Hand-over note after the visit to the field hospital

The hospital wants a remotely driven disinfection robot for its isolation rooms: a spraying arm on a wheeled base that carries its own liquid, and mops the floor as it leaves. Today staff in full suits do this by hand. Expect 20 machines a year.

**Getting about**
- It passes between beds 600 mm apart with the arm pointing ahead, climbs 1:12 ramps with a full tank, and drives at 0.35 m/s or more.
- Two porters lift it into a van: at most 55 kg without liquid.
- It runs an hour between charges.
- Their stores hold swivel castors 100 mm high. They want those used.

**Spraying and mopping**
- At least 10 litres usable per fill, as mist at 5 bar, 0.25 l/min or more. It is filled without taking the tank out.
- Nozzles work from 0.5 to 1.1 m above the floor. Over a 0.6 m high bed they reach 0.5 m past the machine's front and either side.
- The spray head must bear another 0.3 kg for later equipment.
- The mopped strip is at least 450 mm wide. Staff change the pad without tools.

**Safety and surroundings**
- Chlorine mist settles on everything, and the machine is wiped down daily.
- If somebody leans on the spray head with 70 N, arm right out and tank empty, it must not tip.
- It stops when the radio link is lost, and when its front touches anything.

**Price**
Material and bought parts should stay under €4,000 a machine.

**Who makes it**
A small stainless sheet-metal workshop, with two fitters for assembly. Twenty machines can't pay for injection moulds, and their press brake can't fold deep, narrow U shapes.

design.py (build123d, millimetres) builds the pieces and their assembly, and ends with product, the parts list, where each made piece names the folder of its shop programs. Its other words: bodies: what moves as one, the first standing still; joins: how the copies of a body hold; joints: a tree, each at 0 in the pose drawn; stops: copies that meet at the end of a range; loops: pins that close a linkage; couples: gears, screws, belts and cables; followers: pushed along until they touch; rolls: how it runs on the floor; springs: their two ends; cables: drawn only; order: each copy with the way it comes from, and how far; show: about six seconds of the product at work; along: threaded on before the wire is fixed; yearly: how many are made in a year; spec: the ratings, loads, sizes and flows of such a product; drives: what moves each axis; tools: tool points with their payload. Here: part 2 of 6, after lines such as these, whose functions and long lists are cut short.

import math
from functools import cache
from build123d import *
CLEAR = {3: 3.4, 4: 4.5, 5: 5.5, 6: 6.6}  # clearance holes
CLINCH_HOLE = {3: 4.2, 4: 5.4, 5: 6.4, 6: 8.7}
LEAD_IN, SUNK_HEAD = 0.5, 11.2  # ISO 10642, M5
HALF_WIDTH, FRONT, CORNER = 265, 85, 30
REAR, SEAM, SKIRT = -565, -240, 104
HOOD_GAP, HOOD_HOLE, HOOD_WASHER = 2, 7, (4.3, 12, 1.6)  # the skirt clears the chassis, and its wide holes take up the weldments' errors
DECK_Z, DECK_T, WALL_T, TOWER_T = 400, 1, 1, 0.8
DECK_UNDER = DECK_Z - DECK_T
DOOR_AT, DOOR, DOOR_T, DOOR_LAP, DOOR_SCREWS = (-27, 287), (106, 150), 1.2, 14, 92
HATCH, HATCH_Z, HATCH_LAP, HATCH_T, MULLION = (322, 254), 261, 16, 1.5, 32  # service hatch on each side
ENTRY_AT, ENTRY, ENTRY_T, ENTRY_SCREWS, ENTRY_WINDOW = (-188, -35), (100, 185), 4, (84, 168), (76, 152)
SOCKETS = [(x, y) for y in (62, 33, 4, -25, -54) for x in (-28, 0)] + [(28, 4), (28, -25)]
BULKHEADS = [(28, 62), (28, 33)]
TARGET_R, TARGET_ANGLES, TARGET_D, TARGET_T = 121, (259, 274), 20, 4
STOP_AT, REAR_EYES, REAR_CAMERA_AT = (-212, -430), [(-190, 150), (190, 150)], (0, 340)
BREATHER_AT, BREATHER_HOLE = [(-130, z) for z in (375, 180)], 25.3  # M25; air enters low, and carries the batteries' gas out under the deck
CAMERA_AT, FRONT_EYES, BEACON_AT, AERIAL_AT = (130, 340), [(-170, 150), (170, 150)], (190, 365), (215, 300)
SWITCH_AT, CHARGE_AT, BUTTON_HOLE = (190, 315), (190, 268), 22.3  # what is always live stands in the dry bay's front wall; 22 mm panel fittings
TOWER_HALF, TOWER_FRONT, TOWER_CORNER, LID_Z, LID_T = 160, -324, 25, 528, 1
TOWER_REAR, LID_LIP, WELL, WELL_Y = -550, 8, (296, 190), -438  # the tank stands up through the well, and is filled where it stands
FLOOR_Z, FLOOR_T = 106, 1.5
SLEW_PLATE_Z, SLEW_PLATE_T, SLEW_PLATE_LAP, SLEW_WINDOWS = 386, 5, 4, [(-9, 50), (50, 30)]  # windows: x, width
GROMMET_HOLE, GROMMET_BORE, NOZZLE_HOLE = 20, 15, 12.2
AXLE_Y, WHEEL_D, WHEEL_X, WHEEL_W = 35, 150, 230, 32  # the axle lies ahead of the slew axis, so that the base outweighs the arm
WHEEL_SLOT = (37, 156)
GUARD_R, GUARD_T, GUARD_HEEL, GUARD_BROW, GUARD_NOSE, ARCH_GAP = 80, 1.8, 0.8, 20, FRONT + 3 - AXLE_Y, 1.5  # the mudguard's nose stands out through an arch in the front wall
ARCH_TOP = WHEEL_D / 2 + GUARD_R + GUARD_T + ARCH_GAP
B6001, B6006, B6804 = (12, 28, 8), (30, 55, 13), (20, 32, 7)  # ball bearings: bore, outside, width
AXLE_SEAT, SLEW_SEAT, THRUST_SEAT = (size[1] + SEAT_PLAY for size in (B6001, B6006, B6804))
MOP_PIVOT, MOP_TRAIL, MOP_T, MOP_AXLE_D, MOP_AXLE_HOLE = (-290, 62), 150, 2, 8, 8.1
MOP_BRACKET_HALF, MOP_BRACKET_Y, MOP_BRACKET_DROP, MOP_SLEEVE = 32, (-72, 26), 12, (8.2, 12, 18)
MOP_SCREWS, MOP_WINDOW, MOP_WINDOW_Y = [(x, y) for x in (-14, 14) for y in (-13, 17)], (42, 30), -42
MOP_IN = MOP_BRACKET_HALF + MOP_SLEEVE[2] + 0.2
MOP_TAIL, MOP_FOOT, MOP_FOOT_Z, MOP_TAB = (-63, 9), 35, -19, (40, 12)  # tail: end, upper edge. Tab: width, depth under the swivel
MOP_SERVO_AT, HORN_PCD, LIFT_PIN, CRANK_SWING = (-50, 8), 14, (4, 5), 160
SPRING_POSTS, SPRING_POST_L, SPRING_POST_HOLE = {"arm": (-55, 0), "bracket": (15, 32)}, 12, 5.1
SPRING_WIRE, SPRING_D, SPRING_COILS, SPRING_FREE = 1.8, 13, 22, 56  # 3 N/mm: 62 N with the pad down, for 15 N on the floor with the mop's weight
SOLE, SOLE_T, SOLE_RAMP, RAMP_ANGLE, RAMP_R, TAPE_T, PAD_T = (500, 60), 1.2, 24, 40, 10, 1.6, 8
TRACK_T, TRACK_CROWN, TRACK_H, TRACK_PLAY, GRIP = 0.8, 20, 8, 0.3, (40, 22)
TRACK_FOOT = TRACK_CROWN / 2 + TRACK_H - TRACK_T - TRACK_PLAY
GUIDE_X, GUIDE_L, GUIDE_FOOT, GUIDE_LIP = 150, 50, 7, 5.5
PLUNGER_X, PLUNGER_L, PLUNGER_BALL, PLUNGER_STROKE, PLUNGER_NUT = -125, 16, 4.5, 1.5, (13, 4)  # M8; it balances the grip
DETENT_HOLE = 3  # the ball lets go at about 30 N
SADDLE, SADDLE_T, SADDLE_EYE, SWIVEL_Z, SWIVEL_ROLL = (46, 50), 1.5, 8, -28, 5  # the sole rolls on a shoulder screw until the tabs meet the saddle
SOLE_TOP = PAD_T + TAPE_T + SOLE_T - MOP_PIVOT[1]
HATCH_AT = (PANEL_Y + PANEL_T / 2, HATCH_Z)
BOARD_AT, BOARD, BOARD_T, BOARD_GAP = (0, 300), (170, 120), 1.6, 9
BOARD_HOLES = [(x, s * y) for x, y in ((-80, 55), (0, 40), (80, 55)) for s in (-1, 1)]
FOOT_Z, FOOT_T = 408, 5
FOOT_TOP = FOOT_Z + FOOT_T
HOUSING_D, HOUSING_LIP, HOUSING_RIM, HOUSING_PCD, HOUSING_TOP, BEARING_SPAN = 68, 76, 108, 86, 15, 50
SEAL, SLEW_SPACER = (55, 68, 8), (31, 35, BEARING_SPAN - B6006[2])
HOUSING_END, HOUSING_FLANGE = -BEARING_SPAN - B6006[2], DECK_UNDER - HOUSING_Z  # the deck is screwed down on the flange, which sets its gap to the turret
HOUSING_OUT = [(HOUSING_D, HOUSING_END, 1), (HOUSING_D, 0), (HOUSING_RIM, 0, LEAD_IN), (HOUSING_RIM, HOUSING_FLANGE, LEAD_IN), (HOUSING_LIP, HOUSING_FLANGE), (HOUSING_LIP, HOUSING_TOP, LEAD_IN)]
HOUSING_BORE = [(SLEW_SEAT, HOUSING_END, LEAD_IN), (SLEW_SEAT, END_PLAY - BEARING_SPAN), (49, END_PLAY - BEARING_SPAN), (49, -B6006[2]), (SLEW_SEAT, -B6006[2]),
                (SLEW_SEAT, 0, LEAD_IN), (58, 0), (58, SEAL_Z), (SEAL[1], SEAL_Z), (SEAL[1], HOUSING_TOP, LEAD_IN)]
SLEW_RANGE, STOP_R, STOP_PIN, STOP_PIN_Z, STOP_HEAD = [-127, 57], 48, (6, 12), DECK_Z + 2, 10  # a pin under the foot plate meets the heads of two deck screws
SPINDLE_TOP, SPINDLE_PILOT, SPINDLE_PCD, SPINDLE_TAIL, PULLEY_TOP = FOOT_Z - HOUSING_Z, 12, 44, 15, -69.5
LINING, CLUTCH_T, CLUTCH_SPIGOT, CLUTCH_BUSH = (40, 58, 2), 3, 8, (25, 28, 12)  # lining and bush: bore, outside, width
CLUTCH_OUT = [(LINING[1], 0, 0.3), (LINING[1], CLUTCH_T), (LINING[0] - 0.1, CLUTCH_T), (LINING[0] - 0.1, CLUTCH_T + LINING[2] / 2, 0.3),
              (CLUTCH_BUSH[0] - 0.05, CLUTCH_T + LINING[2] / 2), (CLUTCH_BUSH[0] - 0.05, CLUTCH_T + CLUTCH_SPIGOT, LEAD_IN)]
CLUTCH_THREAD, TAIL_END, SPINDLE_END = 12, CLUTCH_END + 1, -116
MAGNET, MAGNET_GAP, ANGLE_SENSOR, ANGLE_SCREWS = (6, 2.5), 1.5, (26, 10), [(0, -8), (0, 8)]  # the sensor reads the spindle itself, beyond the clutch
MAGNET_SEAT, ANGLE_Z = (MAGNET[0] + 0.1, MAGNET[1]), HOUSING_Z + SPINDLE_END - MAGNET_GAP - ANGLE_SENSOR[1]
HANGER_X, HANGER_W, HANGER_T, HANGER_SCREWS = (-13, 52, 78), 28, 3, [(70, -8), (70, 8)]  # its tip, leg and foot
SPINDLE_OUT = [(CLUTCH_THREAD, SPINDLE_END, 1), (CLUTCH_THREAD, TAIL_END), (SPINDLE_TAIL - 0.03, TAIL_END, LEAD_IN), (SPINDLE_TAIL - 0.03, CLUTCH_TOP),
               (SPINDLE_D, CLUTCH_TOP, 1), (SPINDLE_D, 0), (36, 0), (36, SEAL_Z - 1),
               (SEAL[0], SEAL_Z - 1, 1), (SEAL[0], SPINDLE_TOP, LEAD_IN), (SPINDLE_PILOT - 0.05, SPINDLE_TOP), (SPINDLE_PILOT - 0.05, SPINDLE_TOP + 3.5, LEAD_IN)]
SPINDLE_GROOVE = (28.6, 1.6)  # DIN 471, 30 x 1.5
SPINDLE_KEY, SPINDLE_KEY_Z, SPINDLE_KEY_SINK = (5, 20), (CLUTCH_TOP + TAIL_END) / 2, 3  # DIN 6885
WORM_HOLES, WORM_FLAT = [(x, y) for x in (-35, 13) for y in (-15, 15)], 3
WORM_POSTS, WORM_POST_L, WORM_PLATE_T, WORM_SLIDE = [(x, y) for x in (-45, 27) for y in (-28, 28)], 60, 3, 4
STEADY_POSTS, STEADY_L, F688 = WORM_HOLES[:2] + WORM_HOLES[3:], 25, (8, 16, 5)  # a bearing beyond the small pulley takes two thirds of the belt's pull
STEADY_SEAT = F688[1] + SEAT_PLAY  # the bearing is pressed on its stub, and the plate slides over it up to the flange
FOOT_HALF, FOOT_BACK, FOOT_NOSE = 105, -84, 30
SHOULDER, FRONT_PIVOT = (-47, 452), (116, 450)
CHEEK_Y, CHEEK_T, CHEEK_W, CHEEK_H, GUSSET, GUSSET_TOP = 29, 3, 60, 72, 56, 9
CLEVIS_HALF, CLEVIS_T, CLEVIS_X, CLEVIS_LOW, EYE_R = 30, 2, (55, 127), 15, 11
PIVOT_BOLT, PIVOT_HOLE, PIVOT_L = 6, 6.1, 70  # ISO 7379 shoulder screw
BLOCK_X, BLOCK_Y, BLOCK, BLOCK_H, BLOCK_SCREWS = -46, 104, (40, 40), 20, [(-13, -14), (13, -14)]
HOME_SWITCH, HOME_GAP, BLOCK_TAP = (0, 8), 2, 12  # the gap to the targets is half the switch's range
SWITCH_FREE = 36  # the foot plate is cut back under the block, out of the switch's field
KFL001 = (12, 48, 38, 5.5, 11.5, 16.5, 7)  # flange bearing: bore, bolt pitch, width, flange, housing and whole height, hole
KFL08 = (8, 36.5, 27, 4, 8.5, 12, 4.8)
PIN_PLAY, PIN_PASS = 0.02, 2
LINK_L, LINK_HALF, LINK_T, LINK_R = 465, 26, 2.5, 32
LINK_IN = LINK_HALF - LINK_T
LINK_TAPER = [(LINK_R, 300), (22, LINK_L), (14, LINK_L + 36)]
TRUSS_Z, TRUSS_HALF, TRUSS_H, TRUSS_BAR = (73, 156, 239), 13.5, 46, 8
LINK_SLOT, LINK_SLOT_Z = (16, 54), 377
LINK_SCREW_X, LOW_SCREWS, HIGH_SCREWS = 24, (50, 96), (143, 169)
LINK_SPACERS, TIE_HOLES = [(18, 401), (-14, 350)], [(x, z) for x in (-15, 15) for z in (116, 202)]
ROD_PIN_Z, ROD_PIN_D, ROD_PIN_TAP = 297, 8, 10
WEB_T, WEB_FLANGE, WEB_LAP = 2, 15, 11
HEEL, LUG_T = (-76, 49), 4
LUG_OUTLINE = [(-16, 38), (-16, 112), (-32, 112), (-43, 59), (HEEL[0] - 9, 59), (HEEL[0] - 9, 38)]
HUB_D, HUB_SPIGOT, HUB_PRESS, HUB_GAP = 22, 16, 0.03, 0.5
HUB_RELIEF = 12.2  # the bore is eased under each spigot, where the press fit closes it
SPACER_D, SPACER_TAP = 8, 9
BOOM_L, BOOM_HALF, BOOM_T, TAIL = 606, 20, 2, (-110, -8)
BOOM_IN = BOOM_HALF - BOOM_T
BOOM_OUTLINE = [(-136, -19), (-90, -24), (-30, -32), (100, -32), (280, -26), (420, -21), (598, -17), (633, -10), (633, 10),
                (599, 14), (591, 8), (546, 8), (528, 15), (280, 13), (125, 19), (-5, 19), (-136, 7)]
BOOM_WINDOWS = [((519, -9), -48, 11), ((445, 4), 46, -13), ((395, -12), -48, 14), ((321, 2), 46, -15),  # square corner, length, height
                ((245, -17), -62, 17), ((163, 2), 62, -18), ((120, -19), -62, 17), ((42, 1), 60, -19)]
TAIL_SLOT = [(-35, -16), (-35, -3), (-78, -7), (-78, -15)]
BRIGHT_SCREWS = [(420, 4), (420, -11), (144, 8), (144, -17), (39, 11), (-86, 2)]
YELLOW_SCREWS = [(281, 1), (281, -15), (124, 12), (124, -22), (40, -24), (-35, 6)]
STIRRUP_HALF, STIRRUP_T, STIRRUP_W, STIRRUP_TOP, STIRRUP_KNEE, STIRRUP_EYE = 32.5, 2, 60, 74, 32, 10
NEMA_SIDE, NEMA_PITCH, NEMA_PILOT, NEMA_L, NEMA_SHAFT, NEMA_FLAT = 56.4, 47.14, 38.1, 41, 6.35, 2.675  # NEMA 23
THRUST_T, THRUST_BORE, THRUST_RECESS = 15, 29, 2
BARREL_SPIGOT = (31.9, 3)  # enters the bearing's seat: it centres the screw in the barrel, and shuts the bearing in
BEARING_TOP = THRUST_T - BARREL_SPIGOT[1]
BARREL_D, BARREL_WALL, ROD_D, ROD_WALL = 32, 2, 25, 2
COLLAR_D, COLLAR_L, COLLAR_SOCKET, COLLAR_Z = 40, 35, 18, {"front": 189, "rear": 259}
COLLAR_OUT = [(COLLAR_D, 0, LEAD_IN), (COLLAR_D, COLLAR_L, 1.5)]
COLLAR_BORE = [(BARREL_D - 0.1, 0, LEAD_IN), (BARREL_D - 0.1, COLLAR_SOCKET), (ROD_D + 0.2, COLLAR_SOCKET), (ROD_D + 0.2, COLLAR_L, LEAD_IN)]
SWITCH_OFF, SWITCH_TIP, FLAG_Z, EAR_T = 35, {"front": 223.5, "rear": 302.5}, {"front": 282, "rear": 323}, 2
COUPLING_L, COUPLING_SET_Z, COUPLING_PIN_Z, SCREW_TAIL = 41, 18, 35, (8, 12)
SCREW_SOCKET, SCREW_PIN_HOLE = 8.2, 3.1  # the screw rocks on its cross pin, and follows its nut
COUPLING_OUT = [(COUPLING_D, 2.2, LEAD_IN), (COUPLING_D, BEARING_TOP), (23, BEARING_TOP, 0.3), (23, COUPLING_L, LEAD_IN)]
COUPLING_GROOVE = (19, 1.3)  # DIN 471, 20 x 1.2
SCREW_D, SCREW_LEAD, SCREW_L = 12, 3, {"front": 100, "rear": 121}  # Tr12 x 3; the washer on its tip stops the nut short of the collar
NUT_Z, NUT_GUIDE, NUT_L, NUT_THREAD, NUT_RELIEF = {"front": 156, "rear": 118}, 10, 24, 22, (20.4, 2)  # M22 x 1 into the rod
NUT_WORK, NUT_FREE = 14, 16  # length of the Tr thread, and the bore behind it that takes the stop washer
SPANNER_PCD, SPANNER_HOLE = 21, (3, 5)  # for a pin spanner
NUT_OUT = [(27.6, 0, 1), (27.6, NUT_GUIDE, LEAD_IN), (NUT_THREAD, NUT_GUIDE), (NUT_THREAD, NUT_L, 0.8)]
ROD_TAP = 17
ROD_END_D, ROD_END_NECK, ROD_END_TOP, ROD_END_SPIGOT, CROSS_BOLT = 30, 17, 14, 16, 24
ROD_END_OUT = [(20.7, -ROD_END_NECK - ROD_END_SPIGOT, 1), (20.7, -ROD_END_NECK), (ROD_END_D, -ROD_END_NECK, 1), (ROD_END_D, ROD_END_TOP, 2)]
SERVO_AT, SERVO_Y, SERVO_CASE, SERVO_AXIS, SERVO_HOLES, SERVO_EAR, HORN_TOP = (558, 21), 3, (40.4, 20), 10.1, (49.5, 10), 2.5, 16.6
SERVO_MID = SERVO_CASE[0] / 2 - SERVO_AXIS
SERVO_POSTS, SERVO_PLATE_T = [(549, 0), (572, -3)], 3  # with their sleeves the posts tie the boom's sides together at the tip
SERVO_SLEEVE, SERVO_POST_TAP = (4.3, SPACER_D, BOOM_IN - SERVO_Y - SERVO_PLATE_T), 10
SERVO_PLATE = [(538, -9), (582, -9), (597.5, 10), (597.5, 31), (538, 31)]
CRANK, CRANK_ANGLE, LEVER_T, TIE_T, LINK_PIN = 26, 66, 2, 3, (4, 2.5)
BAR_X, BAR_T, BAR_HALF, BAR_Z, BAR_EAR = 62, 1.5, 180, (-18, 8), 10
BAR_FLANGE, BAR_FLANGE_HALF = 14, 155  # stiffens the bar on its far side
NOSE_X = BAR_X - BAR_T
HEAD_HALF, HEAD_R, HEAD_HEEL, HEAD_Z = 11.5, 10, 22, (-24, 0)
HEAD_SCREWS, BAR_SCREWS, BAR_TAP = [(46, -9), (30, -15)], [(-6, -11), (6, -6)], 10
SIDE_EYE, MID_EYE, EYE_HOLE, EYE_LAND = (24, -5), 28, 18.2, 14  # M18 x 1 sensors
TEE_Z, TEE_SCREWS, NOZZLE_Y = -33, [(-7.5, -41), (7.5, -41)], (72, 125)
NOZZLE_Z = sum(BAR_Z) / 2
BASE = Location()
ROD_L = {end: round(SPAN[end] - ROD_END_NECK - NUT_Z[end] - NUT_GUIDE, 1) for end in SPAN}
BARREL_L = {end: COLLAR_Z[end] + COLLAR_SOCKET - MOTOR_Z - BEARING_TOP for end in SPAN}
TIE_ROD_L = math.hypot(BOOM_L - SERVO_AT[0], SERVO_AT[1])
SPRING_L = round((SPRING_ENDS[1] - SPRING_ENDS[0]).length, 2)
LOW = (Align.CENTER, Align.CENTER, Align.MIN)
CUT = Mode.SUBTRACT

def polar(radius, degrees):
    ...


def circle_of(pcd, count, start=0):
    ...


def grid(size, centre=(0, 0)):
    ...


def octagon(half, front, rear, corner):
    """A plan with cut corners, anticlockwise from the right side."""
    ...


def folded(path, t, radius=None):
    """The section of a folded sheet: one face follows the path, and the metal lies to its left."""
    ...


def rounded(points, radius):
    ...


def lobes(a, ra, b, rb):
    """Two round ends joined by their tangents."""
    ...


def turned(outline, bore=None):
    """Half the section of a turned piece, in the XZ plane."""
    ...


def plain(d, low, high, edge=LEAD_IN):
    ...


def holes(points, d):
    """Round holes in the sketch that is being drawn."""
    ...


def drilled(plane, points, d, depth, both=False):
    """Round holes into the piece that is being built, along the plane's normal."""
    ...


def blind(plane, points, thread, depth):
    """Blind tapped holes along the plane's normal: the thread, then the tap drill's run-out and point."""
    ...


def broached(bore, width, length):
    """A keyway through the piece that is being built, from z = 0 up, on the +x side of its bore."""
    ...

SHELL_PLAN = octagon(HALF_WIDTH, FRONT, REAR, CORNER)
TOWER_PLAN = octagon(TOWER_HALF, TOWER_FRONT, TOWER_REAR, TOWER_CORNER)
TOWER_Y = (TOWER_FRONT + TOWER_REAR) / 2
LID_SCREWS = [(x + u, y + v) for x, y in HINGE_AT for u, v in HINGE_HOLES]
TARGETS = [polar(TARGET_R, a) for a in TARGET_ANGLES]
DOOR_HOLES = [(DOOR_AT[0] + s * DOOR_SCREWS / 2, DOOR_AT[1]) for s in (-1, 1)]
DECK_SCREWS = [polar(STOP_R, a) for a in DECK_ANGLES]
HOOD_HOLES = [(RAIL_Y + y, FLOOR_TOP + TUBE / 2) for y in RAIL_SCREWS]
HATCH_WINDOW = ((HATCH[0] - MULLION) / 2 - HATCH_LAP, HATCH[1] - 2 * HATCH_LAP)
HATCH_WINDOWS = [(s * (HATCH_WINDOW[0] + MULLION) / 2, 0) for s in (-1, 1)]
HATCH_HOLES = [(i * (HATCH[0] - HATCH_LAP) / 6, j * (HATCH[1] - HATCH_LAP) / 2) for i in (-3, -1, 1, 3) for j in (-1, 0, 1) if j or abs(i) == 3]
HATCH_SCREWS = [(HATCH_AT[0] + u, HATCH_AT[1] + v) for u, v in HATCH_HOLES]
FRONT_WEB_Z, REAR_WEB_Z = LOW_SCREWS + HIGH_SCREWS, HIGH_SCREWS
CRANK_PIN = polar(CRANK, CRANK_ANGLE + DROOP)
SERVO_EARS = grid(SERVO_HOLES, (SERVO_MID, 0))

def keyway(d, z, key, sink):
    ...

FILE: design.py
def make_mop_bracket():
    top, half = FLOOR_Z - MOP_PIVOT[1], MOP_BRACKET_HALF
    servo = Plane.YZ.offset(-half).shift_origin((-half, *MOP_SERVO_AT))
    with BuildPart() as bracket:
        with BuildSketch(Plane.XZ.offset(-MOP_BRACKET_Y[1])):
            add(folded([(half, -MOP_BRACKET_DROP), (half, top), (-half, top), (-half, -MOP_BRACKET_DROP)], MOP_T))
        extrude(amount=MOP_BRACKET_Y[1] - MOP_BRACKET_Y[0])
        fillet(bracket.edges().filter_by(Axis.X).group_by(Axis.Z)[0], 4)
        with BuildSketch(servo):
            with Locations((SERVO_MID, 0)):
                RectangleRounded(SERVO_CASE[0] + 0.6, SERVO_CASE[1] + 0.6, 1)
            with Locations((-SERVO_AXIS, 0)):
                Rectangle(4.6, 4.6)  # lets the lead through
        extrude(amount=MOP_T, mode=CUT)
        with BuildSketch(Plane.YZ.offset(half).shift_origin((half, MOP_WINDOW_Y, top / 4)), Plane.XY.offset(top).shift_origin((0, MOP_WINDOW_Y, top))):
            RectangleRounded(*MOP_WINDOW, 6)
        extrude(amount=-MOP_T, mode=CUT)
        drilled(servo, SERVO_EARS, CLEAR[3], MOP_T)
        drilled(Plane.YZ, [(0, 0)], MOP_AXLE_HOLE, half, both=True)
        drilled(Plane.YZ, [SPRING_POSTS["bracket"]], SPRING_POST_HOLE, half)
        drilled(Plane.XY.offset(top - MOP_T), MOP_SCREWS, CLEAR[4], MOP_T)
    return bracket.part


def make_mop_arm():
    """A yoke: two legs rise from its foot and reach to the pivot, and two tabs hang from it for the sole's swivel."""
    half, (tail, edge), top = MOP_IN + MOP_T, MOP_TAIL, MOP_FOOT_Z + MOP_T
    near, far, knee = MOP_TRAIL - MOP_FOOT / 2, MOP_TRAIL + MOP_FOOT / 2, MOP_FOOT_Z + 7
    front, back, low = far + 2 * MOP_T, near - 2 * MOP_T, SWIVEL_Z - MOP_TAB[1]
    with BuildPart() as arm:
        with BuildSketch(Plane.XZ):
            add(folded([(-half, edge), (-half, MOP_FOOT_Z), (half, MOP_FOOT_Z), (half, edge)], MOP_T))
        extrude(amount=far, both=True)
        with BuildSketch(Plane.YZ) as leg:
            Polygon((tail, edge), (tail, -edge), (0, -edge), (near, knee), (near, MOP_FOOT_Z), (far, MOP_FOOT_Z), (far, knee + 15), (0, edge), align=None)
            fillet(leg.vertices().group_by(Axis.X)[0], 5)
        extrude(amount=half, both=True, mode=Mode.INTERSECT)
        with BuildSketch(Plane.YZ):
            add(folded([(front, low), (front, top), (back, top), (back, low)], MOP_T))
        extrude(amount=MOP_TAB[0] / 2, both=True)
        drilled(Plane.YZ, [(0, 0)], CLEAR[5], half, both=True)
        drilled(Plane.YZ, [SPRING_POSTS["arm"]], SPRING_POST_HOLE, half)
        drilled(Plane.XZ, [(0, SWIVEL_Z)], PIVOT_HOLE, -front)
    return arm.part


MOP_AXLE = plain(MOP_AXLE_D, -MOP_IN, MOP_IN, 0.3)


def make_mop_axle():
    return tapped_bar(MOP_AXLE, 5, ROD_PIN_TAP)


def make_mop_spring():
    """A tension spring with a hook at each end, drawn as a tube"""
    with BuildPart() as spring:
        with BuildSketch():
            Circle(SPRING_D / 2)
            Circle(SPRING_D / 2 - SPRING_WIRE, mode=CUT)
        extrude(amount=SPRING_L)
    return spring.part


def make_mop_saddle():
    """Stands on z = 0, with the swivel along y."""
    (width, length), eye = SADDLE, (0, SWIVEL_Z - SOLE_TOP - TRACK_H)
    top = eye[1] + SADDLE_EYE
    with BuildPart() as saddle:
        with BuildSketch(Plane.YZ):
            add(folded([(-length / 2, top), (-length / 2, 0), (length / 2, 0), (length / 2, top)], SADDLE_T))
        extrude(amount=width / 2, both=True)
        with BuildSketch(Plane.XZ):
            Polygon((-width / 2, 0), (width / 2, 0), (width / 2, 6), *[Vector(eye) + Vector(polar(SADDLE_EYE, a)) for a in (50, 130)], (-width / 2, 6), align=None)
            with Locations(eye):
                Circle(SADDLE_EYE)
            holes([eye], PIVOT_HOLE)
        extrude(amount=length / 2, both=True, mode=Mode.INTERSECT)
    return saddle.part


def make_mop_track():
    """A dovetail with flanks at 45 degrees; z = 0 is the top of the sole."""
    crown, under = TRACK_CROWN / 2, TRACK_H - TRACK_T
    with BuildPart() as track:
        with BuildSketch(Plane.YZ):
            add(folded([(-TRACK_FOOT, TRACK_PLAY), (-crown, under), (crown, under), (TRACK_FOOT, TRACK_PLAY)], TRACK_T))
        extrude(amount=SOLE[0] / 2, both=True)
        corners = track.edges().filter_by(lambda edge: edge.length < 2 * TRACK_T and edge.center().Z < 2 * TRACK_T)
        chamfer(corners, 4)  # leads the guides on
        drilled(Plane.XY, [(PLUNGER_X, 0)], 8.2, TRACK_H)
    return track.part


def make_mop_guide():
    """Lies on the sole, with its lip over a flank of the track."""
    root = TRACK_FOOT + TRACK_PLAY + (TRACK_T + TRACK_PLAY) * math.sqrt(2)
    with BuildPart() as guide:
        with BuildSketch(Plane.YZ):
            add(folded([(root - GUIDE_LIP, GUIDE_LIP), (root, 0), (root + GUIDE_FOOT, 0)], SOLE_T))
        extrude(amount=GUIDE_L / 2, both=True)
    return guide.part


def sledge():
    """The face between sole and pad, from the tip of the leading ramp to the trailing edge."""
    return [Vector(-SOLE[1] / 2, 0) + Vector(polar(SOLE_RAMP, 180 - RAMP_ANGLE)), (-SOLE[1] / 2, 0), (SOLE[1] / 2, 0)]


def make_mop_sole():
    grip = SOLE[0] / 2 + 3 * SOLE_T
    with BuildPart() as sole:
        with BuildSketch(Plane.YZ):
            add(folded(sledge(), SOLE_T, RAMP_R))
        extrude(amount=SOLE[0] / 2, both=True)
        fillet(sole.edges().filter_by(lambda edge: edge.length < 2 * SOLE_T and abs(edge.center().Y) > SOLE[1] / 2 - 1), 5)
        with BuildSketch(Plane.XZ):
            add(folded([(SOLE[0] / 2, 0), (grip, 0), (grip, GRIP[1])], SOLE_T))
        extrude(amount=GRIP[0] / 2, both=True)
        fillet(sole.edges().filter_by(Axis.X).group_by(Axis.Z)[-1], 5)
        drilled(Plane.XY, [(PLUNGER_X, 0)], DETENT_HOLE, SOLE_T)
    return sole.part


def under_sole(thick):
    with BuildPart() as layer:
        with BuildSketch(Plane.YZ):
            add(folded(sledge()[::-1], thick, RAMP_R + SOLE_T))
        extrude(amount=SOLE[0] / 2, both=True)
    return layer.part


def make_mop_pad():
    with BuildPart() as pad:
        add(under_sole(TAPE_T + PAD_T))
        add(under_sole(TAPE_T), mode=CUT)
    return pad.part


# ---- Hood

def make_deck():
    with BuildPart() as deck:
        with BuildSketch():
            add(rounded(SHELL_PLAN, 2 * WALL_T))
            with Locations(ENTRY_AT):
                RectangleRounded(*ENTRY_WINDOW, 8, mode=CUT)
            with Locations((0, WELL_Y)):
                RectangleRounded(*WELL, 20, mode=CUT)
            holes([(0, 0)], HOUSING_LIP + 1)
            holes(grid(ENTRY_SCREWS, ENTRY_AT) + TARGETS, CLINCH_HOLE[5])
            holes([STOP_AT], BUTTON_HOLE)
            holes(DECK_SCREWS, CLEAR[6])
        extrude(amount=DECK_T)
    return deck.part


def hatchway():
    """Cuts a service opening on each side of the partition, and the holes round them"""
    opening = Face(Wire.make_rect(*HATCH_WINDOW))
    for window in HATCH_WINDOWS:
        extrude(Plane.YZ * Pos(*HATCH_AT) * Pos(*window) * opening.fillet_2d(8, opening.vertices()), HALF_WIDTH, both=True, mode=CUT)
    drilled(Plane.YZ, HATCH_SCREWS, CLINCH_HOLE[4], HALF_WIDTH, both=True)


def wheel_arches():
    """In plan: each runs from the front into a cut corner, and ends square to the sheet"""
    half = WHEEL_SLOT[0] / 2 + GUARD_T + ARCH_GAP
    inner, outer = WHEEL_X - half, WHEEL_X + half + WALL_T
    y = FRONT + HALF_WIDTH - CORNER - outer
    with BuildSketch(Plane.XY.offset(SKIRT)) as arches:
        Polygon((inner, FRONT + 5), (inner, y - 5), (outer - 5, y - 5), (outer + 5, y + 5), (outer + 5, FRONT + 5), align=None)
        mirror(about=Plane.YZ)
    return arches.sketch


def make_front_wall():
    with BuildPart() as wall:
        with BuildSketch(Plane.XY.offset(SKIRT)):
            add(folded([(HALF_WIDTH, SEAM), *SHELL_PLAN[:4], (-HALF_WIDTH, SEAM)], WALL_T))
        extrude(amount=DECK_UNDER - SKIRT)
        with BuildSketch(Plane.YZ):
            with Locations(DOOR_AT):
                RectangleRounded(DOOR[0] - 2 * DOOR_LAP, DOOR[1] - 2 * DOOR_LAP, 5)
        extrude(amount=HALF_WIDTH, both=True, mode=CUT)
        drilled(Plane.YZ, DOOR_HOLES, CLINCH_HOLE[4], HALF_WIDTH, both=True)
        drilled(Plane.YZ, HOOD_HOLES, HOOD_HOLE, HALF_WIDTH, both=True)
        hatchway()
        extrude(wheel_arches(), ARCH_TOP - SKIRT, dir=(0, 0, 1), mode=CUT)
        drilled(Plane.XZ, [CAMERA_AT, *FRONT_EYES], EYE_HOLE, -FRONT)
        drilled(Plane.XZ, [CHARGE_AT], NOZZLE_HOLE, -FRONT)
        drilled(Plane.XZ, BREATHER_AT, BREATHER_HOLE, -FRONT)
        drilled(Plane.XZ, [SWITCH_AT, BEACON_AT], BUTTON_HOLE, -FRONT)
    return wall.part


def make_rear_wall():
    with BuildPart() as wall:
        with BuildSketch(Plane.XY.offset(SKIRT)):
            add(folded([(-HALF_WIDTH, SEAM), *SHELL_PLAN[4:], (HALF_WIDTH, SEAM)], WALL_T))
        extrude(amount=DECK_UNDER - SKIRT)
        drilled(Plane.YZ, HOOD_HOLES, HOOD_HOLE, HALF_WIDTH, both=True)
        hatchway()
        drilled(Plane.XZ, [AERIAL_AT], NOZZLE_HOLE, -REAR)
        drilled(Plane.XZ, [REAR_CAMERA_AT, *REAR_EYES], EYE_HOLE, -REAR)
    return wall.part


def make_door():
    with BuildPart() as door:
        with BuildSketch():
            RectangleRounded(*DOOR, 3)
            holes([(s * DOOR_SCREWS / 2, 0) for s in (-1, 1)], CLEAR[4])
        extrude(amount=DOOR_T)
    return door.part


def make_hatch():
    with BuildPart() as hatch:
        with BuildSketch():
            RectangleRounded(*HATCH, 6)
            holes(HATCH_HOLES, CLEAR[4])
        extrude(amount=HATCH_T)
    return hatch.part


def make_tank_housing():
    """Half of the raised housing, about the housing's middle."""
    with BuildPart() as half:
        with BuildSketch():
            add(folded([(TOWER_HALF, 0), *[(x, y - TOWER_Y) for x, y in TOWER_PLAN[:4]], (-TOWER_HALF, 0)], TOWER_T))
        extrude(amount=LID_Z - LID_T - DECK_Z)
    return half.part


def make_lid():
    with BuildPart() as lid:
        with BuildSketch():
            add(rounded(octagon(TOWER_HALF, TOWER_FRONT, TOWER_REAR - LID_LIP, TOWER_CORNER), 2))
            holes(LID_SCREWS, CLINCH_HOLE[3])
        extrude(amount=LID_T)
    return lid.part


def make_target():
    """Magnetic stainless steel, which the home switch sees at nearly its full range; the screw lies flush."""
    with BuildPart() as target:
        Cylinder(TARGET_D / 2, TARGET_T, align=LOW)
        with Locations((0, 0, TARGET_T)):
            CounterSinkHole(CLEAR[5] / 2, SUNK_HEAD / 2, counter_sink_angle=90)
    return target.part


def make_entry_plate():
    with BuildPart() as plate:
        with BuildSketch():
            RectangleRounded(*ENTRY, 3)
            holes(grid(ENTRY_SCREWS), CLEAR[5])
            holes(SOCKETS + BULKHEADS, NOZZLE_HOLE)  # M12 x 1 sockets and bulkheads
        extrude(amount=ENTRY_T)
    return plate.part


# ---- Slew unit

def make_slew_housing():
    with BuildPart() as housing:
        revolve(turned(HOUSING_OUT, HOUSING_BORE), Axis.Z)
        drilled(Plane.XY, circle_of(HOUSING_PCD, 4, 45), 5, HOUSING_FLANGE)
        drilled(Plane.XY, DECK_SCREWS, 6, HOUSING_FLANGE)
    return housing.part


def make_slew_spacer():
    """Stands between the inner rings, so that the second bearing is pressed on against it and not through the balls."""
    bore, outside, length = SLEW_SPACER
    with BuildPart() as spacer:
        revolve(turned(plain(outside, 0, length, 0.3), plain(bore, 0, length, 0.3)), Axis.Z)
    return spacer.part


def make_spindle():
    with BuildPart() as spindle:
        revolve(turned(SPINDLE_OUT), Axis.Z)
        with BuildSketch(Plane.XY.offset(HOUSING_END)):
            Circle(B6006[0])
            Circle(SPINDLE_GROOVE[0] / 2, mode=CUT)
        extrude(amount=-SPINDLE_GROOVE[1], mode=CUT)
        drilled(Plane.XY, circle_of(SPINDLE_PCD, 6), 5, SPINDLE_TOP)
        drilled(Plane.XY.offset(SPINDLE_END), [(0, 0)], *MAGNET_SEAT)
        extrude(keyway(SPINDLE_TAIL, SPINDLE_KEY_Z, SPINDLE_KEY, SPINDLE_KEY_SINK), SPINDLE_KEY_SINK, mode=CUT)
    return spindle.part


def make_clutch_plate():
    """Its back lies on z = 0; its step centres the lining, and its spigot carries the pulley's bush."""
    length = CLUTCH_T + CLUTCH_SPIGOT
    with BuildPart() as plate:
        revolve(turned(CLUTCH_OUT, plain(SPINDLE_TAIL, 0, length, 0.3)), Axis.Z)
        broached(SPINDLE_TAIL, SPINDLE_KEY[0], length)
    return plate.part


def make_sensor_hanger():
    """Hangs under the slew plate, and reaches round the large pulley to the spindle's end."""
    tip, leg, foot = HANGER_X
    with BuildPart() as hanger:
        with BuildSketch(Plane.XZ):
            add(folded([(foot, SLEW_PLATE_Z), (leg, SLEW_PLATE_Z), (leg, ANGLE_Z), (tip, ANGLE_Z)], HANGER_T))
        extrude(amount=HANGER_W / 2, both=True)
        drilled(Plane.XY.offset(SLEW_PLATE_Z), HANGER_SCREWS, CLEAR[4], -HANGER_T)
        drilled(Plane.XY.offset(ANGLE_Z), ANGLE_SCREWS, CLEAR[3], -HANGER_T)
    return hanger.part


def make_motor_plate():
    with BuildPart() as plate:
        with BuildSketch():
            with Locations((-9, 0)):
                RectangleRounded(88, 72, 6)
            holes(WORM_POSTS, CLEAR[4])
            SlotOverall(14 + WORM_SLIDE, 14, rotation=90, mode=CUT)
            with Locations(*WORM_HOLES):  # the motor slides to tighten the belt
                SlotOverall(CLEAR[4] + WORM_SLIDE, CLEAR[4], rotation=90, mode=CUT)
        extrude(amount=WORM_PLATE_T)
    return plate.part


def make_steady_plate():
    with BuildPart() as plate:
        with BuildSketch():
            for post in STEADY_POSTS:
                add(lobes((0, 0), F688[1] / 2 + 5, post, 6))
            add(lobes(STEADY_POSTS[0], 6, STEADY_POSTS[1], 6))
            Polygon((0, 0), STEADY_POSTS[1], STEADY_POSTS[0], align=None)
            holes([(0, 0)], STEADY_SEAT)
            holes(STEADY_POSTS, CLEAR[4])
        extrude(amount=WORM_PLATE_T)
    return plate.part


# ---- Turret

def make_foot_plate():
    with BuildPart() as plate:
        with BuildSketch() as plan:
            with Locations((FOOT_NOSE, 0)):
                Rectangle(FOOT_NOSE - FOOT_BACK, 2 * FOOT_HALF, align=(Align.MAX, Align.CENTER))
                Circle(FOOT_HALF)
            fillet(plan.vertices().group_by(Axis.X)[0], 4)
            holes([(0, 0)], SPINDLE_PILOT)
            holes(circle_of(SPINDLE_PCD, 6), CLEAR[5])
            holes([(BLOCK_X + x, BLOCK_Y + y) for x, y in BLOCK_SCREWS], CLEAR[4])
            holes([(BLOCK_X + HOME_SWITCH[0], BLOCK_Y + HOME_SWITCH[1])], SWITCH_FREE)
            holes([(-STOP_R, 0)], STOP_PIN[0])
        extrude(amount=FOOT_T)
    return plate.part

def make_cheek():
    """Stands on z = 0 with its back on y = 0 and its two gussets toward +y."""
    half, axis = CHEEK_W / 2, SHOULDER[1] - FOOT_TOP
    with BuildPart() as cheek:
        with BuildSketch():
            add(folded([(-half, GUSSET), (-half, 0), (half, 0), (half, GUSSET)], CHEEK_T))
        extrude(amount=CHEEK_H)
        with BuildSketch(Plane.YZ):
            Polygon((GUSSET_TOP, CHEEK_H), (GUSSET, 4), (GUSSET, CHEEK_H), align=None)
        extrude(amount=half, both=True, mode=CUT)
        drilled(Plane.XZ, [(0, axis)], KFL001[0] + PIN_PASS, -CHEEK_T)
        drilled(Plane.XZ, [(0, axis + s * KFL001[1] / 2) for s in (-1, 1)], CLINCH_HOLE[5], -CHEEK_T)
    return cheek.part


def make_clevis():
    """Stands on z = 0, with x measured from the slew axis."""
    eye, (back, front) = (FRONT_PIVOT[0], FRONT_PIVOT[1] - FOOT_TOP), CLEVIS_X
    top = eye[1] + EYE_R
    with BuildPart() as clevis:
        with BuildSketch(Plane.YZ.offset(back)):
            add(folded([(-CLEVIS_HALF, top), (-CLEVIS_HALF, 0), (CLEVIS_HALF, 0), (CLEVIS_HALF, top)], CLEVIS_T))
        extrude(amount=front - back)
        with BuildSketch(Plane.XZ):
            Polygon((back, 0), (front, 0), (front, eye[1]), Vector(eye) + Vector(polar(EYE_R, 120)), (back, CLEVIS_LOW), align=None)
            with Locations(eye):
                Circle(EYE_R)
            holes([eye], PIVOT_HOLE)
        extrude(amount=CLEVIS_HALF, both=True, mode=Mode.INTERSECT)
    return clevis.part


def block_outline():
    x, y = BLOCK[0] / 2, BLOCK[1] / 2
    return rounded([(-x, -y), (x, -y), (x, y - 11), (x - 11, y), (11 - x, y), (-x, y - 11)], 2)


def make_switch_block():
    with BuildPart() as block:
        extrude(block_outline(), BLOCK_H)
        drilled(Plane.XY, [HOME_SWITCH], 12, BLOCK_H)  # M12 x 1
        blind(Plane.XY, BLOCK_SCREWS, 4, BLOCK_TAP)
    return block.part


# ---- Lower link and boom

def pin_outline(d, half):
    return plain(d - PIN_PLAY, -half, half)


SHOULDER_PIN = pin_outline(KFL001[0], CHEEK_Y + CHEEK_T + KFL001[5] + 1)
ELBOW_PIN = pin_outline(KFL001[0], LINK_HALF + KFL001[5] + 1)
BOOM_PIN = pin_outline(KFL08[0], BOOM_HALF + KFL08[5] + 1)
ROD_PIN = pin_outline(ROD_PIN_D, LINK_IN)


def make_shoulder_pin():
    with BuildPart() as pin:
        revolve(turned(SHOULDER_PIN), Axis.Z)
    return pin.part


def make_elbow_pin():
    with BuildPart() as pin:
        revolve(turned(ELBOW_PIN), Axis.Z)
    return pin.part


def make_boom_pin():
    with BuildPart() as pin:
        revolve(turned(BOOM_PIN), Axis.Z)
    return pin.part


def tapped_bar(outline, thread, depth):
    with BuildPart() as bar:
        revolve(turned(outline), Axis.Z)
        for side in (-1, 1):
            blind(Plane((0, 0, side * outline[-1][1]), z_dir=(0, 0, -side)), [(0, 0)], thread, depth)
    return bar.part


LINK_SPACER, BOOM_SPACER = plain(SPACER_D, -LINK_IN, LINK_IN, 0.3), plain(SPACER_D, -BOOM_IN, BOOM_IN, 0.3)
SERVO_POST = plain(SPACER_D, -(SERVO_Y + BOOM_IN) / 2, (SERVO_Y + BOOM_IN) / 2, 0.3)


def make_rod_pin():
    return tapped_bar(ROD_PIN, 5, ROD_PIN_TAP)


def make_link_spacer():
    return tapped_bar(LINK_SPACER, 4, SPACER_TAP)


def make_boom_spacer():
    return tapped_bar(BOOM_SPACER, 4, SPACER_TAP)


def make_servo_post():
    return tapped_bar(SERVO_POST, 4, SERVO_POST_TAP)


def hub_outline(inside, end):
    """A sleeve between two plates; its spigots are pressed through them and keep the link off its neighbours."""
    spigot = HUB_SPIGOT + HUB_PRESS
    return [(spigot, -end, LEAD_IN), (spigot, -inside), (HUB_D, -inside, LEAD_IN), (HUB_D, inside, LEAD_IN), (spigot, inside), (spigot, end, LEAD_IN)]


SHOULDER_HUB, ELBOW_HUB = hub_outline(LINK_IN, CHEEK_Y - HUB_GAP), hub_outline(BOOM_IN, LINK_IN - HUB_GAP)


def hub_bore(outline):
    end, land = outline[-1][1], outline[-2][1] - 1
    return [(HUB_RELIEF, -end, 0.3), (HUB_RELIEF, -land), (KFL001[0], -land), (KFL001[0], land), (HUB_RELIEF, land), (HUB_RELIEF, end, 0.3)]


def hub(outline):
    with BuildPart() as sleeve:
        revolve(turned(outline, hub_bore(outline)), Axis.Z)
        drilled(Plane.YZ, [(0, 0)], 5, HUB_D)
    return sleeve.part


def make_shoulder_hub():
    return hub(SHOULDER_HUB)


def make_elbow_hub():
    return hub(ELBOW_HUB)


def truss_windows(half, height, bar):
    """Two triangles that leave a diagonal bar between them."""
    triangle = [(half, -height / 2), (half, height / 2 - 2 * bar), (1 - half, -height / 2)]
    with BuildSketch() as pair:
        for turn in (0, 180):
            add(rounded(triangle, 1.2), rotation=turn)
    return pair.sketch


def make_link_side():
    with BuildPart() as side:
        with BuildSketch(Plane.XZ) as plate:
            Polygon((LINK_R, 0), *LINK_TAPER, *[(-x, z) for x, z in LINK_TAPER[::-1]], (-LINK_R, 0), align=None)
            fillet(plate.vertices().group_by(Axis.Y)[-1], 11)
            Circle(LINK_R)
            with Locations(*[(0, z) for z in TRUSS_Z]):
                add(truss_windows(TRUSS_HALF, TRUSS_H, TRUSS_BAR), mode=CUT)
            with Locations((0, LINK_SLOT_Z)):
                RectangleRounded(*LINK_SLOT, 5, mode=CUT)
            holes([(0, 0)], HUB_SPIGOT)
            holes([(0, LINK_L)], KFL001[0] + PIN_PASS)
            holes([(0, LINK_L + s * KFL001[1] / 2) for s in (-1, 1)], CLINCH_HOLE[5])
            holes([(0, ROD_PIN_Z)], CLEAR[5])
            holes([(s * LINK_SCREW_X, z) for s in (-1, 1) for z in FRONT_WEB_Z] + LINK_SPACERS, CLEAR[4])
            holes(TIE_HOLES, CLEAR[3])
        extrude(amount=LINK_T / 2, both=True)
    return side.part


def link_web(screws, windows):
    """A channel between the link's sides, with its back on the link's edge."""
    low, high, toe = screws[0] - WEB_LAP, screws[-1] + WEB_LAP, LINK_R - WEB_FLANGE
    with BuildPart() as web:
        with BuildSketch(Plane.XY.offset(low)):
            add(folded([(toe, -LINK_IN), (LINK_R, -LINK_IN), (LINK_R, LINK_IN), (toe, LINK_IN)], WEB_T))
        extrude(amount=high - low)
        with BuildSketch(Plane.YZ.offset(LINK_R - WEB_T)):
            with Locations(*[(0, z) for z in windows]):
                add(truss_windows(TRUSS_HALF, 34, 5))
        extrude(amount=WEB_T, mode=CUT)
        drilled(Plane.XZ, [(LINK_SCREW_X, z) for z in screws], CLINCH_HOLE[4], LINK_IN, both=True)
    return web.part


def make_front_web():
    return link_web(FRONT_WEB_Z, (64, 110, TRUSS_Z[1]))


def make_rear_web():
    return link_web(REAR_WEB_Z, (TRUSS_Z[1],))


def make_heel_lug():
    with BuildPart() as lug:
        with BuildSketch(Plane.XZ):
            add(rounded(LUG_OUTLINE, 5))
            holes([HEEL], PIVOT_HOLE)
            holes([(-LINK_SCREW_X, z) for z in LOW_SCREWS], 4)
        extrude(amount=LUG_T / 2, both=True)
    return lug.part


BOOM_BEARINGS = [TAIL, (BOOM_L, 0)]
BOOM_BOLTS = [(x + s * KFL08[1] / 2, z) for x, z in BOOM_BEARINGS for s in (-1, 1)]


def make_boom_side():
    with BuildPart() as side:
        with BuildSketch(Plane.XZ):
            add(rounded(BOOM_OUTLINE, 5))
            for (x, z), length, height in BOOM_WINDOWS:
                add(rounded([(x, z), (x + length, z), (x, z + height)], 1), mode=CUT)
            add(rounded(TAIL_SLOT, 3), mode=CUT)
            holes([(0, 0)], HUB_SPIGOT)
            holes(BOOM_BEARINGS, KFL08[0] + PIN_PASS)
            holes(BOOM_BOLTS, CLINCH_HOLE[4])
            holes(BRIGHT_SCREWS + YELLOW_SCREWS + SERVO_POSTS, CLEAR[4])
        extrude(amount=BOOM_T / 2, both=True)
    return side.part


# ---- Actuators

def make_stirrup():
    """One of two like halves, which are welded along the middle: the whole U is too deep for the brake"""
    half = STIRRUP_W / 2
    toe = polar(STIRRUP_EYE, -28)
    with BuildPart() as stirrup:
        with BuildSketch(Plane.YZ):
            add(folded([(STIRRUP_HALF, -STIRRUP_EYE), (STIRRUP_HALF, STIRRUP_TOP), (0, STIRRUP_TOP)], STIRRUP_T))
        extrude(amount=half, both=True)
        with BuildSketch(Plane.XZ):
            Polygon(toe, (half, STIRRUP_KNEE), (half, STIRRUP_TOP), (-half, STIRRUP_TOP), (-half, STIRRUP_KNEE), (-toe[0], toe[1]), align=None)
            Circle(STIRRUP_EYE)
            holes([(0, 0)], PIVOT_HOLE)
        extrude(amount=STIRRUP_HALF, both=True, mode=Mode.INTERSECT)
        web = Plane.XY.offset(STIRRUP_TOP - STIRRUP_T)
        drilled(web, [(0, 0)], BARREL_D + 0.2, STIRRUP_T)
        drilled(web, grid((NEMA_PITCH, NEMA_PITCH)), CLEAR[4], STIRRUP_T)
    return stirrup.part


def make_thrust_plate():
    with BuildPart() as plate:
        with BuildSketch():
            RectangleRounded(NEMA_SIDE, NEMA_SIDE, 4)
            holes([(0, 0)], THRUST_BORE)
            holes(grid((NEMA_PITCH, NEMA_PITCH)), CLEAR[4])
        extrude(amount=THRUST_T)
        drilled(Plane.XY, [(0, 0)], NEMA_PILOT + 0.2, THRUST_RECESS)  # takes the NEMA 23 pilot
        drilled(Plane.XY.offset(THRUST_T), [(0, 0)], THRUST_SEAT, -B6804[2] - BARREL_SPIGOT[1])
        chamfer(plate.faces().sort_by(Axis.Z)[-1].edges().filter_by(GeomType.CIRCLE).filter_by(lambda e: e.radius > B6804[0] / 2), 0.3)
    return plate.part


def make_coupling():
    with BuildPart() as coupling:
        revolve(turned(COUPLING_OUT), Axis.Z)
        with BuildSketch(Plane.XY.offset(BEARING_TOP - B6804[2])):
            Circle(B6804[0])
            Circle(COUPLING_GROOVE[0] / 2, mode=CUT)
        extrude(amount=-COUPLING_GROOVE[1], mode=CUT)
        drilled(Plane.XY, [(0, 0)], NEMA_SHAFT + 0.02, COUPLING_L)
        drilled(Plane.XY.offset(COUPLING_L), [(0, 0)], SCREW_SOCKET, -SCREW_TAIL[1] - 2)
        drilled(Plane.YZ, [(0, COUPLING_SET_Z)], 4, B6804[0])
        drilled(Plane.XZ, [(0, COUPLING_PIN_Z)], 3, B6804[0], both=True)
    return coupling.part


def make_drive_nut():
    with BuildPart() as nut:
        revolve(turned(NUT_OUT), Axis.Z)
        with BuildSketch(Plane.XY.offset(NUT_GUIDE)):
            Circle(NUT_THREAD)
            Circle(NUT_RELIEF[0] / 2, mode=CUT)
        extrude(amount=NUT_RELIEF[1], mode=CUT)
        drilled(Plane.XY, [(0, 0)], SCREW_D, NUT_WORK)
        drilled(Plane.XY.offset(NUT_WORK), [(0, 0)], NUT_FREE, NUT_L)
        drilled(Plane.XY, circle_of(SPANNER_PCD, 2), *SPANNER_HOLE)
    return nut.part


def barrel_outline(end):
    spigot, shoulder = BARREL_SPIGOT[0], BARREL_SPIGOT[1] + 0.5
    return [(spigot, 0, LEAD_IN), (spigot, shoulder), (BARREL_D, shoulder + 1), (BARREL_D, BARREL_L[end], LEAD_IN)]


def barrel(end):
    with BuildPart() as tube:
        revolve(turned(barrel_outline(end), plain(BARREL_D - 2 * BARREL_WALL, 0, BARREL_L[end], 0.3)), Axis.Z)
    return tube.part


def make_front_barrel():
    return barrel("front")


def make_rear_barrel():
    return barrel("rear")


def rod(end):
    with BuildPart() as tube:
        revolve(turned(plain(ROD_D, 0, ROD_L[end]), [(ROD_D - 2 * ROD_WALL, 0), (ROD_D - 2 * ROD_WALL, ROD_L[end], 0.3)]), Axis.Z)
        drilled(Plane.XY, [(0, 0)], NUT_THREAD, ROD_TAP)
        drilled(Plane.YZ, [(0, ROD_L[end] + ROD_END_NECK - CROSS_BOLT)], 5.1, ROD_D, both=True)
    return tube.part


def make_front_rod():
    return rod("front")


def make_rear_rod():
    return rod("rear")


def make_collar():
    with BuildPart() as collar:
        revolve(turned(COLLAR_OUT, COLLAR_BORE), Axis.Z)
    return collar.part


def make_rod_end():
    with BuildPart() as end:
        revolve(turned(ROD_END_OUT), Axis.Z)
        drilled(Plane.XZ, [(0, 0)], ROD_PIN_D + 0.03, ROD_END_D, both=True)
        drilled(Plane.YZ, [(0, -CROSS_BOLT)], 5.1, ROD_END_D, both=True)
        drilled(Plane.XY, [(0, 0)], 4, ROD_END_TOP)
    return end.part


def make_switch_ear():
    with BuildPart() as ear:
        with BuildSketch():
            add(lobes((0, 0), COLLAR_D / 2 + 1.5, (SWITCH_OFF, 0), 11))
            holes([(0, 0)], BARREL_D + 0.2)
            holes([(SWITCH_OFF, 0)], 12.2)  # M12 x 1 switch
        extrude(amount=EAR_T)
    return ear.part


def make_flag():
    with BuildPart() as flag:
        with BuildSketch():
            add(lobes((0, 0), ROD_D / 2 + 4, (SWITCH_OFF + 3, 0), 9))
            holes([(0, 0)], ROD_D + 0.2)
        extrude(amount=EAR_T)
    return flag.part


# ---- Head

def make_servo_plate():
    with BuildPart() as plate:
        with BuildSketch(Plane.XZ):
            add(rounded(SERVO_PLATE, 2))
            with Locations((SERVO_AT[0] + SERVO_MID, SERVO_AT[1] + 5)):
                RectangleRounded(SERVO_CASE[0] + 0.6, SERVO_CASE[1] + 10.6, 1, mode=CUT)
            holes([(SERVO_AT[0] + u, SERVO_AT[1] + v) for u, v in SERVO_EARS], 3)
            holes(SERVO_POSTS, CLEAR[4])
        extrude(amount=SERVO_PLATE_T / 2, both=True)
    return plate.part


def head_outline():
    low, high = HEAD_Z
    with BuildSketch() as outline:
        Polygon(polar(HEAD_R, 240), (HEAD_HEEL, low), (NOSE_X, low), (NOSE_X, high), (HEAD_HEEL + 8, high), polar(HEAD_R, 72), align=None)
        fillet(outline.vertices().sort_by_distance((HEAD_HEEL + 8, high, 0))[0], 12)
        fillet(outline.vertices().group_by(Axis.X)[-1], 1)
        Circle(HEAD_R)
    return outline.sketch


def make_head_block():
    with BuildPart() as block:
        with BuildSketch(Plane.XZ):
            add(head_outline())
            holes([(0, 0)], KFL08[0])
            holes(HEAD_SCREWS, CLEAR[3])
        extrude(amount=HEAD_HALF, both=True)
        blind(Plane((NOSE_X, 0, 0), x_dir=(0, -1, 0), z_dir=(-1, 0, 0)), [(-y, z) for y, z in BAR_SCREWS], 3, BAR_TAP)
        drilled(Plane.XY, [(0, 0)], 3, 2 * HEAD_R)
    return block.part


def make_head_lever():
    with BuildPart() as lever:
        with BuildSketch(Plane.XZ):
            add(lobes((0, 0), HEAD_R, CRANK_PIN, 5))
            for screw in HEAD_SCREWS:
                add(lobes((0, 0), HEAD_R, screw, 6))
            add(lobes(HEAD_SCREWS[0], 6, HEAD_SCREWS[1], 6))
            holes([(0, 0)], KFL08[0] + 0.2)
            holes([CRANK_PIN], LINK_PIN[0] + 0.1)
            holes(HEAD_SCREWS, CLEAR[3])
        extrude(amount=LEVER_T / 2, both=True)
    return lever.part


def make_tie_rod():
    with BuildPart() as tie:
        with BuildSketch(Plane.XZ):
            SlotCenterPoint((TIE_ROD_L / 2, 0), (0, 0), 9)
            holes([(0, 0), (TIE_ROD_L, 0)], 3)
        extrude(amount=TIE_T / 2, both=True)
    return tie.part


def make_spray_bar():
    low, high = BAR_Z
    face = BAR_X + BAR_T
    with BuildPart() as bar:
        with BuildSketch(Plane.XY.offset(low)):
            add(folded([(BAR_EAR, -BAR_HALF), (face, -BAR_HALF), (face, BAR_HALF), (BAR_EAR, BAR_HALF)], BAR_T))
        extrude(amount=high - low)
        fillet(bar.edges().filter_by(Axis.Y).group_by(Axis.X)[0], 5)
        with BuildSketch(Plane.XZ):
            add(folded([(BAR_X, NOZZLE_Z), (BAR_X, low - 4), (BAR_X + BAR_FLANGE, low - 4)], BAR_T))
        extrude(amount=BAR_FLANGE_HALF, both=True)
        front = Plane.YZ.offset(BAR_X)
        drilled(front, BAR_SCREWS, CLEAR[3], BAR_T)
        drilled(front, [(s * y, NOZZLE_Z) for y in NOZZLE_Y for s in (-1, 1)], CLEAR[5], BAR_T)
        drilled(Plane.XZ, [SIDE_EYE], EYE_HOLE, BAR_HALF, both=True)
    return bar.part


def make_head_plate():
    """Lies between block and bar, and carries the middle sensor above them and the tee below."""
    top, bottom = MID_EYE + EYE_LAND, TEE_SCREWS[0][1] - 6
    with BuildPart() as plate:
        with BuildSketch(Plane.YZ):
            with Locations((0, (top + bottom) / 2)):
                RectangleRounded(2 * EYE_LAND, top - bottom, 5)
            holes([(0, MID_EYE)], EYE_HOLE)
            holes(BAR_SCREWS, CLEAR[3])
            holes(TEE_SCREWS, CLINCH_HOLE[3])
        extrude(amount=BAR_T)
    return plate.part


def make_controller_board():
    with BuildPart() as board:
        with BuildSketch():
            Rectangle(*BOARD)
            holes(BOARD_HOLES, 3.2)
        extrude(amount=BOARD_T)
    return board.part


# ---- Bought parts, drawn simply to their sizes

SOCKET_HEAD = {3: (5.5, 2.5), 4: (7, 3), 5: (8.5, 4), 6: (10, 5)}  # ISO 4762: head, key
BUTTON_HEAD = {3: (5.7, 1.65, 2), 4: (7.6, 2.2, 2.5), 5: (9.5, 2.75, 3), 6: (10.5, 3.3, 4)}  # ISO 7380: head, height, key
DOME_HEAD = (10, 2.8)  # head, height
LOCK_NUT = {3: (5.5, 2.4, 4), 4: (7, 3.2, 5), 5: (8, 4.7, 6.2), 12: (18, 10.8, 14.4)}  # ISO 10511: across, hexagon, whole height
CLINCH_BODY = {3: (6.3, 1.5), 4: (7.9, 2), 5: (8.7, 2), 6: (11, 4)}
END_WASHER, STOP_WASHER, UNION_PITCH, UNION_L, CHECK_L = (5.3, 18, 2), (5.3, 15, 1), 10.5, 36, 32
SWITCH_CAP, SWITCH_BARREL, SWITCH_TAIL, SWITCH_NUT = 8, 50, 11, (17, 4)
EYE_FACE, EYE_BARREL, EYE_TAIL, EYE_NUT, EYE_OUT = 3, 37, 8, (22, 6), 9
SOCKET_H, PLUG_H, BULKHEAD_H, LEAD, HOSE = 9, 34, 26, 4.4, 6
SERVICE_BODY, SERVICE_NOSE, SERVICE_CAP = (26, 24, 16), (6, 20, 12), 8
GEARBOX_L, MOTOR_L, BRAKE_L, ENCODER_L = 50, 67, 20, 13
NOZZLE_TEE, NOZZLE_REACH, SERVO_DEEP, SERVO_UP = 13, 13, 26.7, 10
COIL_TOP, PUMP_PORT, PUMP_END, TERMINAL_STEP, POLE_H = 54, (38, -48, 34), 60, 8, 6
BREATHER_NECK, BREATHER_BORE, BREATHER_NUT = (25, 10), 19, (32, 6)  # M25 x 1.5
BREATHER_HOOD, BREATHER_WALL, BREATHER_MOUTH = (34, 16), 2, (20, 10)


def rod_of(d, low, high, at=BASE, mode=Mode.ADD):
    add(at * Pos(0, 0, low) * Solid.make_cylinder(d / 2, high - low), mode=mode)


def hexagon(across, low, high, at=BASE, mode=Mode.ADD):
    corners = Wire.make_polygon(circle_of(across / math.cos(math.pi / 6), 6))
    add(at * Pos(0, 0, low) * Solid.extrude(Face(corners), (0, 0, high - low)), mode=mode)


def box_of(size, low, high, centre=(0, 0), mode=Mode.ADD):
    with Locations((*centre, low)):
        Box(*size, high - low, align=LOW, mode=mode)


ALONG_X, ALONG_Y = Rot(0, 90, 0), Rot(-90, 0, 0)
TEE_PORTS = (ALONG_X, Rot(0, -90, 0), Rot(90, 0, 0))


@cache
def cap_screw(d, length):
    head, key = SOCKET_HEAD[d]
    with BuildPart() as screw:
        revolve(turned([(d, -length, 0.1 * d), (d, 0), (head, 0), (head, d, 0.1 * d)]), Axis.Z)
        hexagon(key, 0.45 * d, d, mode=CUT)
    return screw.part


@cache
def button_screw(d, length):
    head, height, key = BUTTON_HEAD[d]
    with BuildPart() as screw:
        with BuildSketch(Plane.XZ):
            with BuildLine():
                Polyline((0.65 * key, height), (0, height), (0, -length), (0.4 * d, -length), (d / 2, 0.1 * d - length), (d / 2, 0), (head / 2, 0), (head / 2, 0.15 * height))
                RadiusArc((head / 2, 0.15 * height), (0.65 * key, height), -0.6 * head)
            make_face()
        revolve(axis=Axis.Z)
        hexagon(key, 0.3 * height, height, mode=CUT)
    return screw.part


def dome_screw(d, length):
    head, height = DOME_HEAD
    with BuildPart() as screw:
        with BuildSketch(Plane.XZ):
            with BuildLine():
                Polyline((1.8, height), (0, height), (0, -length), (0.4 * d, -length), (d / 2, 0.1 * d - length), (d / 2, 0), (head / 2, 0), (head / 2, 0.8))
                RadiusArc((head / 2, 0.8), (1.8, height), -0.5 * head)
            make_face()
        revolve(axis=Axis.Z)
        hexagon(BUTTON_HEAD[d][2], 0.3 * height, height, mode=CUT)
    return screw.part


def sunk_screw(length):
    with BuildPart() as screw:
        revolve(turned([(5, -length, 0.5), (5, (5 - SUNK_HEAD) / 2), (SUNK_HEAD, 0)]), Axis.Z)
        hexagon(3, -2, 0, mode=CUT)
    return screw.part


def stud(d, length):
    with BuildPart() as piece:
        revolve(turned([(d, 0), (d, length, 0.12 * d)]), Axis.Z)
    return piece.part


@cache
def set_screw(d, length):
    with BuildPart() as screw:
        revolve(turned([(d, -length, 0.12 * d), (d, 0)]), Axis.Z)
        hexagon(d / 2, -0.4 * length, 0, mode=CUT)
    return screw.part


@cache
def shoulder_screw(d, length, thread, thread_l):
    with BuildPart() as screw:
        revolve(turned([(thread, -length - thread_l, 0.3), (thread, -length), (d - 0.02, -length, 0.2), (d - 0.02, 0), (1.65 * d, 0), (1.65 * d, 0.7 * d, 0.4)]), Axis.Z)
        hexagon(d / 2, 0.25 * d, d, mode=CUT)
    return screw.part


@cache
def ring(bore, outside, height):
    with BuildPart() as piece:
        rod_of(outside, 0, height)
        rod_of(bore, 0, height, mode=CUT)
    return piece.part


@cache
def nut(thread, across, height):
    with BuildPart() as piece:
        hexagon(across, 0, height)
        rod_of(thread, 0, height, mode=CUT)
    return piece.part
